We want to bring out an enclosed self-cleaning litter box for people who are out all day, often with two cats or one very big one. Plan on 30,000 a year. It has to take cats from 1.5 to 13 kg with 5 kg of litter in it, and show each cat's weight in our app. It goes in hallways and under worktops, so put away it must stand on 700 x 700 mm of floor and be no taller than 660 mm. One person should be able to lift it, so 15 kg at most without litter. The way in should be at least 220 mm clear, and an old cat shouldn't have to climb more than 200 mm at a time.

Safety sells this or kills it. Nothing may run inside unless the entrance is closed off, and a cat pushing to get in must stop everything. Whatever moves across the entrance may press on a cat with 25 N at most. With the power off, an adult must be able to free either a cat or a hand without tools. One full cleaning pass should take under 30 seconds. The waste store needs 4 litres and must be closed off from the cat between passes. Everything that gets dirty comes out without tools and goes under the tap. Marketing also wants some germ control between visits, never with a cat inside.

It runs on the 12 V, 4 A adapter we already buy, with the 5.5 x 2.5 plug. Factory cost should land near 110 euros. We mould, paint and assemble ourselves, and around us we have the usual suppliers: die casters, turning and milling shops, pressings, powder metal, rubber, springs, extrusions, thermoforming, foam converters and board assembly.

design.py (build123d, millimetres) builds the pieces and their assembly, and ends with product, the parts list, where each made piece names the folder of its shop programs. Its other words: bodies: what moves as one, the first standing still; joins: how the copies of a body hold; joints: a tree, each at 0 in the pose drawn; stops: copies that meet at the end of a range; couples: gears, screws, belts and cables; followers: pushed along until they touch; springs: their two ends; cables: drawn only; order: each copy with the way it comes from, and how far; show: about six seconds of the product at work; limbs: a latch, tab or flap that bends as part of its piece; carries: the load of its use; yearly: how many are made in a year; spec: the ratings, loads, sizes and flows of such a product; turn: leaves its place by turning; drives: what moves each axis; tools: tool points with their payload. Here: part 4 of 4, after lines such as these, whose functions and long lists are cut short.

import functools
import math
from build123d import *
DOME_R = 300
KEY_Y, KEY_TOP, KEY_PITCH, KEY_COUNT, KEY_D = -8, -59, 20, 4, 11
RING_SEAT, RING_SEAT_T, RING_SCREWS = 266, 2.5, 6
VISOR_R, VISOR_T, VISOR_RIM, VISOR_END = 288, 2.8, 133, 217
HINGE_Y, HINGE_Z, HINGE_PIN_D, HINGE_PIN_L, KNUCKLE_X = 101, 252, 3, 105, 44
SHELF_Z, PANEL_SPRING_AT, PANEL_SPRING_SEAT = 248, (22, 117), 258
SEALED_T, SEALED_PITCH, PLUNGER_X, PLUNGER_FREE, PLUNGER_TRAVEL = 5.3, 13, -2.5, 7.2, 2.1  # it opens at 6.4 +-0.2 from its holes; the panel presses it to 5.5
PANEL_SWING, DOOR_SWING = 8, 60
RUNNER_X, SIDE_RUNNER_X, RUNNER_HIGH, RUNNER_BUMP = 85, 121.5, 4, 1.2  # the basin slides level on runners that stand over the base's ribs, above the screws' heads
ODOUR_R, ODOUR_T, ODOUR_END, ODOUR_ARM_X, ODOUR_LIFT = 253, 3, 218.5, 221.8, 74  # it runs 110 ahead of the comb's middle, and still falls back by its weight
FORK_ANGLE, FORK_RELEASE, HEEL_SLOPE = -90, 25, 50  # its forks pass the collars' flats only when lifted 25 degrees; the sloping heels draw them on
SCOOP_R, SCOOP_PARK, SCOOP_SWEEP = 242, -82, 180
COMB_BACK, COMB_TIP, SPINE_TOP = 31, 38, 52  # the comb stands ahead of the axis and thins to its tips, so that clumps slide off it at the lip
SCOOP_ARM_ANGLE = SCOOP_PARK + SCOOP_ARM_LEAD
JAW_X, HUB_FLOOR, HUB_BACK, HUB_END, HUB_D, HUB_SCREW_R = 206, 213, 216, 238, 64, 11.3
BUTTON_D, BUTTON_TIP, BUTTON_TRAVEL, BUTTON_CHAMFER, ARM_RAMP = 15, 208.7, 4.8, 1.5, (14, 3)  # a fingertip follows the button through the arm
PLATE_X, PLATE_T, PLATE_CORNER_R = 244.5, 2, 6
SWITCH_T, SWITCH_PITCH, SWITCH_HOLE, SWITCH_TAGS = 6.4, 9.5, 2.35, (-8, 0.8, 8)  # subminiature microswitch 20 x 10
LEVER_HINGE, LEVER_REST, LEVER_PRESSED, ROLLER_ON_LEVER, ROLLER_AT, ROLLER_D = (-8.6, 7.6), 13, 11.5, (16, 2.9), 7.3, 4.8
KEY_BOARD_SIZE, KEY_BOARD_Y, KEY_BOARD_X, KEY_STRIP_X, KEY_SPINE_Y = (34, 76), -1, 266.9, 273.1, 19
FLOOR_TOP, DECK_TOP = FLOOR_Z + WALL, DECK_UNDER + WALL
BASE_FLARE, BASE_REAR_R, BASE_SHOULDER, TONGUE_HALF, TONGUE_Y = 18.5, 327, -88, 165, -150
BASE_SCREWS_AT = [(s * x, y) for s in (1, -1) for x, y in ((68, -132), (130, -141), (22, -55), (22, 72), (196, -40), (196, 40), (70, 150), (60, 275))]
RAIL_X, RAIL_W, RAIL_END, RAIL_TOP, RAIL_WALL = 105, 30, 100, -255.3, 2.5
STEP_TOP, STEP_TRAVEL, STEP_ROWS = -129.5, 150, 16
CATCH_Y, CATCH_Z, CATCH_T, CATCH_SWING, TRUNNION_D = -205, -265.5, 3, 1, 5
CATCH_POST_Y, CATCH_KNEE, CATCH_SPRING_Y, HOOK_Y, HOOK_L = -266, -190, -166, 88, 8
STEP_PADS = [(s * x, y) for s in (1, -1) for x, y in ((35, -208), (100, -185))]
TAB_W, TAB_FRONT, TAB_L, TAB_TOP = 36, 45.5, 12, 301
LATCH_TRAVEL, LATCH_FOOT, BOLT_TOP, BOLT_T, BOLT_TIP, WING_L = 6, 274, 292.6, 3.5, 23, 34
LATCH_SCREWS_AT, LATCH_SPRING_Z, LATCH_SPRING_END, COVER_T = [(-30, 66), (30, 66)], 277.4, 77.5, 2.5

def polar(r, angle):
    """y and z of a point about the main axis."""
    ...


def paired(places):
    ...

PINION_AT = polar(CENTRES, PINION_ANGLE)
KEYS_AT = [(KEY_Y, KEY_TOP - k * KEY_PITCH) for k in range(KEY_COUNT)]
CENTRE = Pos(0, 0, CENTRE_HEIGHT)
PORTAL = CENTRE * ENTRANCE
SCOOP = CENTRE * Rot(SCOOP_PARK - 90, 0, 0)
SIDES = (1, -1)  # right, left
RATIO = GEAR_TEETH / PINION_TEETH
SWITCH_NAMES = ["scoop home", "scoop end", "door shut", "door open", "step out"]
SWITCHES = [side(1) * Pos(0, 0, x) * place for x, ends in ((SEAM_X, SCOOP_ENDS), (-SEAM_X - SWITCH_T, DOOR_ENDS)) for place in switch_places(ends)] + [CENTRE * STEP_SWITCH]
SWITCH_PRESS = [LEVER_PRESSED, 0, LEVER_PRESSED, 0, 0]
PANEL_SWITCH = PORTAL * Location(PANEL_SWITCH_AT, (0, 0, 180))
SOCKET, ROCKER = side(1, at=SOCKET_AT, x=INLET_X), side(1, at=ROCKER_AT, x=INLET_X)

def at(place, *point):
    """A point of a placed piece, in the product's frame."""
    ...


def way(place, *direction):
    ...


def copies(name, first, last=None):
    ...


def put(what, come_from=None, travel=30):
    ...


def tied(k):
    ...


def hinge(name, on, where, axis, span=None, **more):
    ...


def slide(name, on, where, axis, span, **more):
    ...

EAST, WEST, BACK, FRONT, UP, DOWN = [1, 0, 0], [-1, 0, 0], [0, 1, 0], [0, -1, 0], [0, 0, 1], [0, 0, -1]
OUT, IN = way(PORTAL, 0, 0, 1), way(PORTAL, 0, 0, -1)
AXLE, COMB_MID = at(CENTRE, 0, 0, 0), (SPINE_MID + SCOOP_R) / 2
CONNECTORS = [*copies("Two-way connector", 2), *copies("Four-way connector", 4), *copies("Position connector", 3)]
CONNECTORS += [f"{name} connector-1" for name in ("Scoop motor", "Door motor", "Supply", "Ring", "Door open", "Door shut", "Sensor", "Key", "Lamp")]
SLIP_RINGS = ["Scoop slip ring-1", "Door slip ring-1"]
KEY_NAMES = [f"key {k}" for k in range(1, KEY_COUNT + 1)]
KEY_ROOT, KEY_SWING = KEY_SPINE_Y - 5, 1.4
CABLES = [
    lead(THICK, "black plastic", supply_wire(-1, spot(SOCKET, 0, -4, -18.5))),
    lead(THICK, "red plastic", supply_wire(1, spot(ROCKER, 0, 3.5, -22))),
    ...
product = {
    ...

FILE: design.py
    "joints": [
        hinge("scoop", "housing", AXLE, EAST, [0, SCOOP_SWEEP]),
        hinge("door", "housing", AXLE, WEST, [0, DOOR_SWING]),
        hinge("scoop pinion", "housing", at(CENTRE, PLATE_X, *PINION_AT), EAST),
        hinge("door pinion", "housing", at(CENTRE, -PLATE_X, *PINION_AT), WEST),
        hinge("panel", "door", at(PORTAL, 0, HINGE_Y, HINGE_Z), EAST, [0, PANEL_SWING]),
        slide("plunger", "door", at(PANEL_SWITCH, PLUNGER_X, PLUNGER_FREE, SEALED_T / 2), way(PANEL_SWITCH, 0, -1, 0), [0, PLUNGER_TRAVEL]),
        hinge("odour plate", "housing", AXLE, EAST, [0, ODOUR_LIFT]),
        slide("right button", "scoop", at(CENTRE, HUB_FLOOR, 0, 0), EAST, [0, BUTTON_TRAVEL]),
        slide("left button", "scoop", at(CENTRE, -HUB_FLOOR, 0, 0), WEST, [0, BUTTON_TRAVEL]),
        slide("step", "housing", at(CENTRE, 0, 0, FLOOR_TOP), FRONT, [0, RAIL_END - TONGUE_Y], after={"catch": CATCH_SWING}, comes_out=True),
        hinge("catch", "step", at(CENTRE, 0, CATCH_Y, CATCH_Z), WEST, [0, CATCH_SWING]),
        slide("hatch", "housing", at(CENTRE, 0, DOME_R, 0), UP, [0, 500], after={"latch": LATCH_TRAVEL}, comes_out=True, holds_by="hand"),
        slide("latch", "hatch", at(CENTRE, 0, TAB_FRONT, LATCH_FOOT), BACK, [0, LATCH_TRAVEL]),
        hinge("rocker", "housing", at(ROCKER, 0, 0, 0), way(ROCKER, -1, 0, 0), [0, 20], holds_by=["Power switch-1", "Power rocker-1"]),
        *[hinge(name, "housing", at(place, *LEVER_HINGE, SWITCH_T / 2), way(place, 0, 0, -1), [-a, LEVER_REST - a]) for name, place, a in zip(SWITCH_NAMES, SWITCHES, SWITCH_PRESS)],
        *[slide(f"{name} stem", "housing", at(CENTRE, KEY_STRIP_X, *p), WEST, [0, 0.3]) for name, p in zip(KEY_NAMES, KEYS_AT)],
    ],
    "limbs": [
        {"name": name, "of": "Key strip-1", "box": [[y - KEY_D, z - KEY_D / 2 - 1, KEY_STRIP_X - 1], [KEY_ROOT, z + KEY_D / 2 + 1, DOME_R]], "at": at(CENTRE, KEY_STRIP_X + 0.7, KEY_ROOT, z), "axis": DOWN, "range": [0, KEY_SWING]}
        for name, (y, z) in zip(KEY_NAMES, KEYS_AT)
    ],
    "stops": [
        {"joint": "panel", "at": 0, "between": ["Door panel-1", "Door carrier-1"]},
        {"joint": "panel", "at": PANEL_SWING, "between": ["Door panel-1", "Panel stop-1"]},
        {"joint": "odour plate", "at": 0, "between": ["Odour plate-1", "Lower liner-1"]},
        {"joint": "catch", "at": 0, "between": ["Step catch-1", "Deck-1"]},
        {"joint": "catch", "at": CATCH_SWING, "between": ["Step catch-1", "Step-1"]},
        {"joint": "step", "at": 0, "between": ["Step-1", "Base-1"]},
        {"joint": "latch", "at": 0, "between": ["Hatch latch-1", "Rear hatch-1"]},
        {"joint": "latch", "at": LATCH_TRAVEL, "between": ["Hatch latch-1", "Rear hatch-1"]},
        {"joint": "right button", "at": 0, "between": ["Scoop button-1", "Scoop hub-1"]},
        {"joint": "right button", "at": BUTTON_TRAVEL, "between": ["Scoop button-1", "Scoop gear-1"]},
        {"joint": "left button", "at": 0, "between": ["Scoop button-2", "Scoop hub-2"]},
        {"joint": "left button", "at": BUTTON_TRAVEL, "between": ["Scoop button-2", "Idle cap-1"]},
    ],
    "couples": [
        {"follows": "scoop pinion", "drive": "scoop", "ratio": -RATIO, "between": ["Pinion-1", "Scoop gear-1"]},
        {"follows": "door pinion", "drive": "door", "ratio": -RATIO, "between": ["Pinion-2", "Door gear arm-1"]},
    ],
    "followers": [
        {"joint": "odour plate", "between": ["Odour plate-1", "Scoop-1"], "toward": -1},
        *[{"joint": f"{name} stem", "between": [f"Key stem-{k}", name], "toward": -1} for k, name in enumerate(KEY_NAMES, 1)],
        {"joint": "plunger", "between": ["Switch plunger-1", "Door panel-1"], "toward": -1},
        *[{"joint": name, "between": [f"Switch lever-{k}", cam], "toward": -1} for k, (name, cam) in enumerate(zip(SWITCH_NAMES, ["Scoop gear-1"] * 2 + ["Door gear arm-1"] * 2 + ["Step-1"]), 1)],
    ],
    "springs": [
        {"copy": "Button spring-1", "from": ["right button", at(CENTRE, BUTTON_TIP + 2, 0, 0)], "to": ["scoop", at(CENTRE, HUB_END, 0, 0)]},
        {"copy": "Button spring-2", "from": ["left button", at(CENTRE, -BUTTON_TIP - 2, 0, 0)], "to": ["scoop", at(CENTRE, -HUB_END, 0, 0)]},
        *[{"copy": f"Panel spring-{k}", "from": ["panel", at(PORTAL, *p, SHELF_Z)], "to": ["door", at(PORTAL, *p, PANEL_SPRING_SEAT)]} for k, p in enumerate(paired([PANEL_SPRING_AT]), 1)],
        {"copy": "Catch spring-1", "from": ["step", at(CENTRE, 0, CATCH_SPRING_Y, FLOOR_TOP)], "to": ["catch", at(CENTRE, 0, CATCH_SPRING_Y, CATCH_Z - CATCH_T)]},
        {"copy": "Latch spring-1", "from": ["latch", at(CENTRE, 0, TAB_FRONT + TAB_L, LATCH_SPRING_Z)], "to": ["hatch", at(CENTRE, 0, LATCH_SPRING_END, LATCH_SPRING_Z)]},
    ],
    # Rails: 12 V, 4 A from the adapter, through socket, rocker switch, "supply" and a 3 A fuse; 3.3 V, 2 A from the board's step-down converter.
    # 12 V: a DRV8231A bridge for each motor, limited to 1.47 A ("scoop motor") and 0.61 A ("door motor"); the UV lamp, 0.1 A, and the ring's LEDs, 0.05 A, on AO3400A MOSFETs ("lamp", "ring").
    # Each bridge reports its current to the ESP32's converter, which backs the drive off at 3 N m (scoop) or 1 N m (door) over the learnt run.
    # 3.3 V: four load cells in parallel on the HX711 ("... cell"); presence sensor ("sensor"), keys ("keys") and five limit switches (by their names) on the ESP32's inputs.
    # Stop: the door panel's switch, normally closed ("panel"), the hatch's reed switch ("hatch") and the basin's, on the main board's back, lie in series, and enable both bridges and the UV lamp through AND gates.
    # The scoop and the lamp also need "door shut"; the lamp goes out when the presence sensor sees anything. The worms are the brakes, and the slip clutches let a hand free either axis.
    "cables": CABLES,
    "drives": [  # 3.5 N m and 10 rpm at the motor, 60 : 17 at 90 %; the bridges limit the peak, and the clutches slip at 19 N m (scoop) and 5.6 N m (door)
        {"joint": "scoop", "by": ["Gear motor-1", "Motor shaft-1"], "rated": 11, "peak": 14, "speed": 17},
        {"joint": "door", "by": ["Gear motor-2", "Motor shaft-2"], "rated": 2.5, "peak": 4, "speed": 17},
    ],
    "tools": [{"on": "Scoop-1", "at": at(SCOOP, 0, COMB_MID, COMB_TIP), "payload_kg": 0.5}],
    "carries": [{"on": ["Basin-1"], "newtons": 180}, {"on": ["Tread-1"], "newtons": 130}],  # a cat of 13 kg, and 5 kg of litter
    "spec": {
        "size": [600, 620, 592],
        "grams": 13000,
        "volts": 12,
        "watts": 48,  # the adapter's rating
        "loads": [
            {"joint": "scoop", "newton_metres": 6},
            {"joint": "door", "newton_metres": 1.5},
            {"on": "Scoop-1", "newtons": 80, "way": DOWN, "at": at(SCOOP, 0, COMB_MID, COMB_BACK)},  # a cat's forepaws on the parked comb; from 100 N the clutch lets it sink
            {"on": "Door panel-1", "newtons": 50, "way": IN, "at": at(PORTAL, 0, 0, VISOR_R)},  # a cat's push
        ],
    },
    "order": [
        {"group": "base", "steps": [
            put("Base-1"), put(copies("Load cell", 4), UP), put(copies("Cell screw", 8), DOWN), put(copies("Foot", 4), DOWN), put(copies("Foot screw", 4), DOWN),
            put(["Limit switch-5", "Switch lever-5"], UP), put(copies("Step switch screw", 2), UP), put("Deck-1", UP), put(copies("Base screw", len(BASE_SCREWS_AT)), UP)]},
        {"group": "right side", "steps": [
            put("Right frame-1"), put("Bush-1", WEST), *[put([f"Limit switch-{k}", f"Switch lever-{k}"], EAST) for k in (1, 2)],
            *[put(copies(name, 2), EAST) for name in ("Switch keeper", "Limit switch screw")], put("Hatch switch-1", EAST), put(copies("Hatch switch screw", 2), EAST)]},
        {"group": "left side", "steps": [
            put("Left frame-1"), put("Bush-2", EAST), *[put([f"Limit switch-{k}", f"Switch lever-{k}"], WEST) for k in (3, 4)],
            *[put(copies(name, 3, 4), WEST) for name in ("Switch keeper", "Limit switch screw")]]},
        *[{"group": f"clutch {k}", "steps": [put(f"Clutch hub-{k}"), put(ring, inward), put(f"Pinion-{k}", inward)]} for k, (ring, inward) in enumerate(zip(SLIP_RINGS, (WEST, EAST)), 1)],
        {"group": "roof", "steps": [put("Upper liner-1"), put(["UV lamp-1", "Presence sensor-1"], UP, 50), put(copies("Module screw", 4), UP, 50)]},
        *[{"group": name, "steps": [put(f"Motor plate-{k}"), put([f"Gear motor-{k}", f"Motor shaft-{k}"], out), *[put(copies(part, 4 * k - 3, 4 * k), inward) for part in ("Motor washer", "Motor screw")],
                                    put(f"@clutch {k}", inward), tied(k)]}
          for k, name, out, inward in ((1, "scoop drive", EAST, WEST), (2, "door drive", WEST, EAST))],
        {"group": "comb", "steps": [put("Scoop-1"), put("Spine cap-1", way(SCOOP, 0, 0, 1))]},
        {"group": "controller", "steps": [put("Main board-1"), put("Basin switch-1", WEST), put(CONNECTORS, EAST)]},
        {"group": "bowl", "steps": [put("Basin-1"), put("Basin magnet-1", DOWN)]},
        {"group": "keys", "steps": [put("Key board-1"), put("Key board connector-1", WEST), *[put([f"Key switch-{k}", f"Key stem-{k}"], EAST) for k in range(1, KEY_COUNT + 1)]]},
        {"group": "works", "steps": [
            put("@right side"), put("@roof", WEST), put(copies("Upper liner screw", 2), EAST), put("@left side", WEST), put(copies("Upper liner screw", 3, 4), WEST),
            put("Scoop hub-1", WEST, 60), put("Scoop hub-2", EAST, 60), put("@comb", [0, *polar(1, SCOOP_ARM_ANGLE)], 350),
            *[step for k, out, arm, cap in ((1, EAST, "Door arm-1", "Scoop gear-1"), (2, WEST, "Door gear arm-1", "Idle cap-1"))
              for step in (put(f"Scoop button-{k}", out, 50), put(f"Button spring-{k}", out, 50), put(arm, out), put(cap, out, 50), put(copies("Hub screw", 2 * k - 1, 2 * k), out))],
            *[{"put": [strip], "path": [[-4 * s, 0, 0], [0, 0, -150]]} for strip, s in zip(copies("Foam strip", 2), SIDES)],
            put("Lower liner-1", DOWN, 300), put(copies("Lower liner screw", 3), EAST), put(copies("Lower liner screw", 4, 6), WEST),
            put("@controller", EAST), put(copies("Board screw", 4), EAST),
            put("@scoop drive", EAST), put(copies("Plate screw", 3), EAST), put("@door drive", WEST), put(copies("Plate screw", 4, 6), WEST)]},
        {"group": "door", "steps": [
            put("Door panel-1"), put("Hinge pin-1", EAST, 120), put(copies("Panel spring", 2), OUT), put("Door carrier-1", OUT, 60),
            *[put(copies(name, 2), IN) for name in ("Pin keeper", "Keeper screw", "Panel stop", "Stop screw")],
            put(["Panel switch-1", "Switch plunger-1"], IN), put(copies("Switch screw", 2), IN)]},
        {"group": "front", "steps": [put("Entrance ring-1"), put("Ring board-1", IN), put("Light guide-1", IN), put("Front shell-1", IN, 300), put(copies("Ring screw", RING_SCREWS), IN)]},
        {"group": "key cheek", "steps": [
            put("Right cheek-1"), put("Supply socket-1", EAST, 50), put("Socket nut-1", WEST, 50), put(["Power switch-1", "Power rocker-1"], EAST, 60),
            put("Key strip-1", WEST, 80), put("@keys", WEST, 80), put(copies("Key screw", 2), WEST, 80)]},
        {"group": "step", "steps": [
            put("Step-1"), put("Catch spring-1", UP, 170), put("Step catch-1", UP, 170), put("Step button-1", FRONT), put(copies("Button screw", 2), BACK, 60),
            put("Tread-1", UP, 170), put(copies("Tread screw", 2), DOWN), put(copies("Step pad", len(STEP_PADS)), DOWN)]},
        {"group": "hatch", "steps": [put("Rear hatch-1"), put("Hatch magnet-1", DOWN), put("Hatch latch-1", DOWN, 60), put("Latch spring-1", DOWN, 60), put("Latch cover-1", DOWN, 60), put(copies("Cover screw", 2), DOWN, 60)]},
        put("@base"), put("@works", UP, 100), put(copies("Frame screw", 3), WEST, 60), put(copies("Frame screw", 4, 6), EAST, 60), put(copies("Tail screw", 2), UP),
        put("@door", OUT, 150), put(copies("Arm screw", 2), EAST), put(copies("Arm screw", 3, 4), WEST), tied(3), tied(4),
        put("@front", OUT, 350), put(copies("Ear screw", 2), EAST), put(copies("Ear screw", 3, 4), WEST),
        put("@key cheek", EAST, 80), put(copies("Cheek screw", 4), WEST), put("Left cheek-1", WEST, 80), put(copies("Cheek screw", 5, 8), EAST),
        put("Odour plate-1", [0, *polar(1, FORK_ANGLE + FORK_RELEASE + 180)], 400) | {"turn": {"at": AXLE, "axis": EAST, "angle": FORK_RELEASE}},
        {"put": ["@bowl"], "path": [[0, 0, RUNNER_BUMP + 0.1], [0, -550, 0]]},
        {"put": ["Waste bin-1"], "path": [[0, 0, 0.3], [0, 300, 0]]},
        put("@step", FRONT, 400), put("@hatch", UP, 600),
    ],
    "show": [
        {"move": {"catch": CATCH_SWING}, "seconds": 0.2},
        {"move": {"step": STEP_TRAVEL}, "seconds": 0.7},
        {"move": {"catch": 0}, "seconds": 0.2},
        {"move": {"door": DOOR_SWING}, "seconds": 0.8},  # open for the cat
        {"move": {"door": 0}, "seconds": 0.7},
        {"move": {"scoop": SCOOP_SWEEP}, "seconds": 1},  # a pass behind the shut door, which takes 11 s each way
        {"move": {"scoop": 0}, "seconds": 0.8},
        {"move": {"key 4": KEY_SWING}, "seconds": 0.1},  # the fourth key raises the scoop for washing, and then the door opens
        {"move": {"key 4": 0}, "seconds": 0.1},
        {"move": {"scoop": SCOOP_SWEEP}, "seconds": 0.9},
        {"move": {"door": DOOR_SWING}, "seconds": 0.9},
    ],
}
